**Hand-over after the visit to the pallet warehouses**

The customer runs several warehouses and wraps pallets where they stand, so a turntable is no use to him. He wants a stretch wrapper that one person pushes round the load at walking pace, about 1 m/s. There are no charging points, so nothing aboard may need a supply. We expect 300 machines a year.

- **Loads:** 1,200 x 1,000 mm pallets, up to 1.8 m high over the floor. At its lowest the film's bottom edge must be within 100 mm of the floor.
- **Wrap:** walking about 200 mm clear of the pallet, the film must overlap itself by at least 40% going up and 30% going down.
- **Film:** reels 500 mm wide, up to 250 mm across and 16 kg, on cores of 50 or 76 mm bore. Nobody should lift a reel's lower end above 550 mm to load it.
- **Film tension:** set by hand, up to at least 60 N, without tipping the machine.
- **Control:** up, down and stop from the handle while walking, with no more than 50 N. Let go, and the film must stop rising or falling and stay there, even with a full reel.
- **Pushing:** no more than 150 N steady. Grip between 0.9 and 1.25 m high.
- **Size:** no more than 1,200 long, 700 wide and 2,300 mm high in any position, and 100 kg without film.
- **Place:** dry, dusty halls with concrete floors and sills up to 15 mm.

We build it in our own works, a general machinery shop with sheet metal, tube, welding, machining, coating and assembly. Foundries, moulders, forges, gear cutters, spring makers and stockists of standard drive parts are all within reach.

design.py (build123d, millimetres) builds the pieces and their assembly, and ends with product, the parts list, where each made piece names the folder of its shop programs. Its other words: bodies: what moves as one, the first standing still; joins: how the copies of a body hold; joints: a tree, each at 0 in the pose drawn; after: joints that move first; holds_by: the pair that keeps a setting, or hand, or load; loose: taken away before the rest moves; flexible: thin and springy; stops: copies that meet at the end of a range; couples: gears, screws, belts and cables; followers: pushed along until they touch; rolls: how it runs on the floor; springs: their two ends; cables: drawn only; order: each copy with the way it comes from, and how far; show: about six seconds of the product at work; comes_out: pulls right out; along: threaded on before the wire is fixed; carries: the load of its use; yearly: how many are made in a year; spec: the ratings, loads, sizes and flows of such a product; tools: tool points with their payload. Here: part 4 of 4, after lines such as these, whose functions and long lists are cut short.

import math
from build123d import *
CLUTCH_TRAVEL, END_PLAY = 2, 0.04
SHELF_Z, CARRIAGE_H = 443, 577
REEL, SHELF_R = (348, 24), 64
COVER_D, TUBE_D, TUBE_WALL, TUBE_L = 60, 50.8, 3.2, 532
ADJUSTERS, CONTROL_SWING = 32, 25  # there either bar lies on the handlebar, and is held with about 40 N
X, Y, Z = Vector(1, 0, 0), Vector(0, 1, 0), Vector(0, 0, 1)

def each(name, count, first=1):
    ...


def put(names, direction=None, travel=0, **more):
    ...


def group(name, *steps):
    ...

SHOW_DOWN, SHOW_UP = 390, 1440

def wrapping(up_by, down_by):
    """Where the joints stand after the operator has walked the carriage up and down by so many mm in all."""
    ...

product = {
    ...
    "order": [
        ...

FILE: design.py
        group("film brake", put("Brake housing-1"), put("Spring seat-1", -Y, 120), put("Film spring-1", -Y, 120)),
        group("brake roller", put("Roller tube-1"), put("Roller cover-1", Z, TUBE_L), put("Roller plug-1", -Z, 30), put("Brake drum-1", Z, 30),
              put(["Roller bearing outer-1", "Roller bearing inner-1"], -Z, 20), put("Roller axle-1", Z, CARRIAGE_H),
              put(["Roller bearing outer-2", "Roller bearing inner-2"], Z, 20), put("Roller spacer-1", -Z, 10), put("Roller spacer-2", Z, 10), put("@film brake", Z, 40)),
        *[group(f"guide {k}", put(f"Guide roller-{k}"), put([f"Roller bearing outer-{2 * k + 1}", f"Roller bearing inner-{2 * k + 1}"], -Z, 20), put(f"Roller axle-{k + 1}", Z, CARRIAGE_H),
                put([f"Roller bearing outer-{2 * k + 2}", f"Roller bearing inner-{2 * k + 2}"], Z, 20), put(f"Roller spacer-{2 * k + 1}", -Z, 10), put(f"Roller spacer-{2 * k + 2}", Z, 10)) for k in (1, 2)],
        group("carriage", put("Carriage back-1"), put("Shelf-1", -Z, 20), put(["@guide 1", "@guide 2", "@brake roller"], Z, 20), put(each("Lower axle screw", 3), -Z, 20),
              put("Head plate-1", Z, 60), put([*each("Upper axle screw", 2), *each("Housing screw", 4)], Z, 20), put("Brake shoe-1", Z, 35), put("Shoe cover-1", Z, 10),
              put("Head washer-1", Z, 10), put("Head screw-1", Z, 20), put("Brake knob-1", Y, 40)),
        put("@carriage", X, 60),
        put(each("Carriage screw", 4), X, 20),
        group("rod", put("Spindle rod-1"), put("Spindle nut-1", -Z, 30), put("Top cone-1", Z, 35), put("Cone washer-1", Z, 20), put("Cone screw-1", Z, 25)),
        group("spindle", put("Spindle foot-1"), put("Reel hub-1", -Z, 100), put("@rod", Z, 30)),
        put("Hub washer-1", Z, 10),
        put("@spindle", Z, 20),
        put("Spindle screw-1", -Z, 30),
        put("Hub sleeve-1", Z, 450),
        put("Cone cap-1", Z, 40),
    ],
    "show": [
        {"move": {"control": -CONTROL_SWING}, "seconds": 0.3},
        {"move": wrapping(0, SHOW_DOWN), "seconds": 0.8, "steady": True},  # down to the pallet
        {"move": {"control": CONTROL_SWING, "knob": 180}, "seconds": 0.5},
        {"move": wrapping(SHOW_UP, SHOW_DOWN), "seconds": 2.6, "steady": True},  # up the load
        {"move": {"control": 0, "castor 1": 35, "castor 2": 35}, "seconds": 0.4},  # round a corner
        {"move": {"control": -CONTROL_SWING, "castor 1": 0, "castor 2": 0}, "seconds": 0.4},
        {"move": wrapping(SHOW_UP, SHOW_UP), "seconds": 1.6, "steady": True},
        {"move": {"control": 0}, "seconds": 0.3},
    ],
    "tools": [{"on": "Reel hub-1", "at": (*REEL, SHELF_Z + 258), "payload_kg": 16}],
    "carries": [{"on": ["Reel hub-1"], "newtons": 160}],
    "spec": {"size": [1040, 595, None], "grams": 80000, "work": [{"drive": "control", "by": "hand", "out": "clutch", "travel": 2 * CLUTCH_TRAVEL, "newtons": 280}]},
}
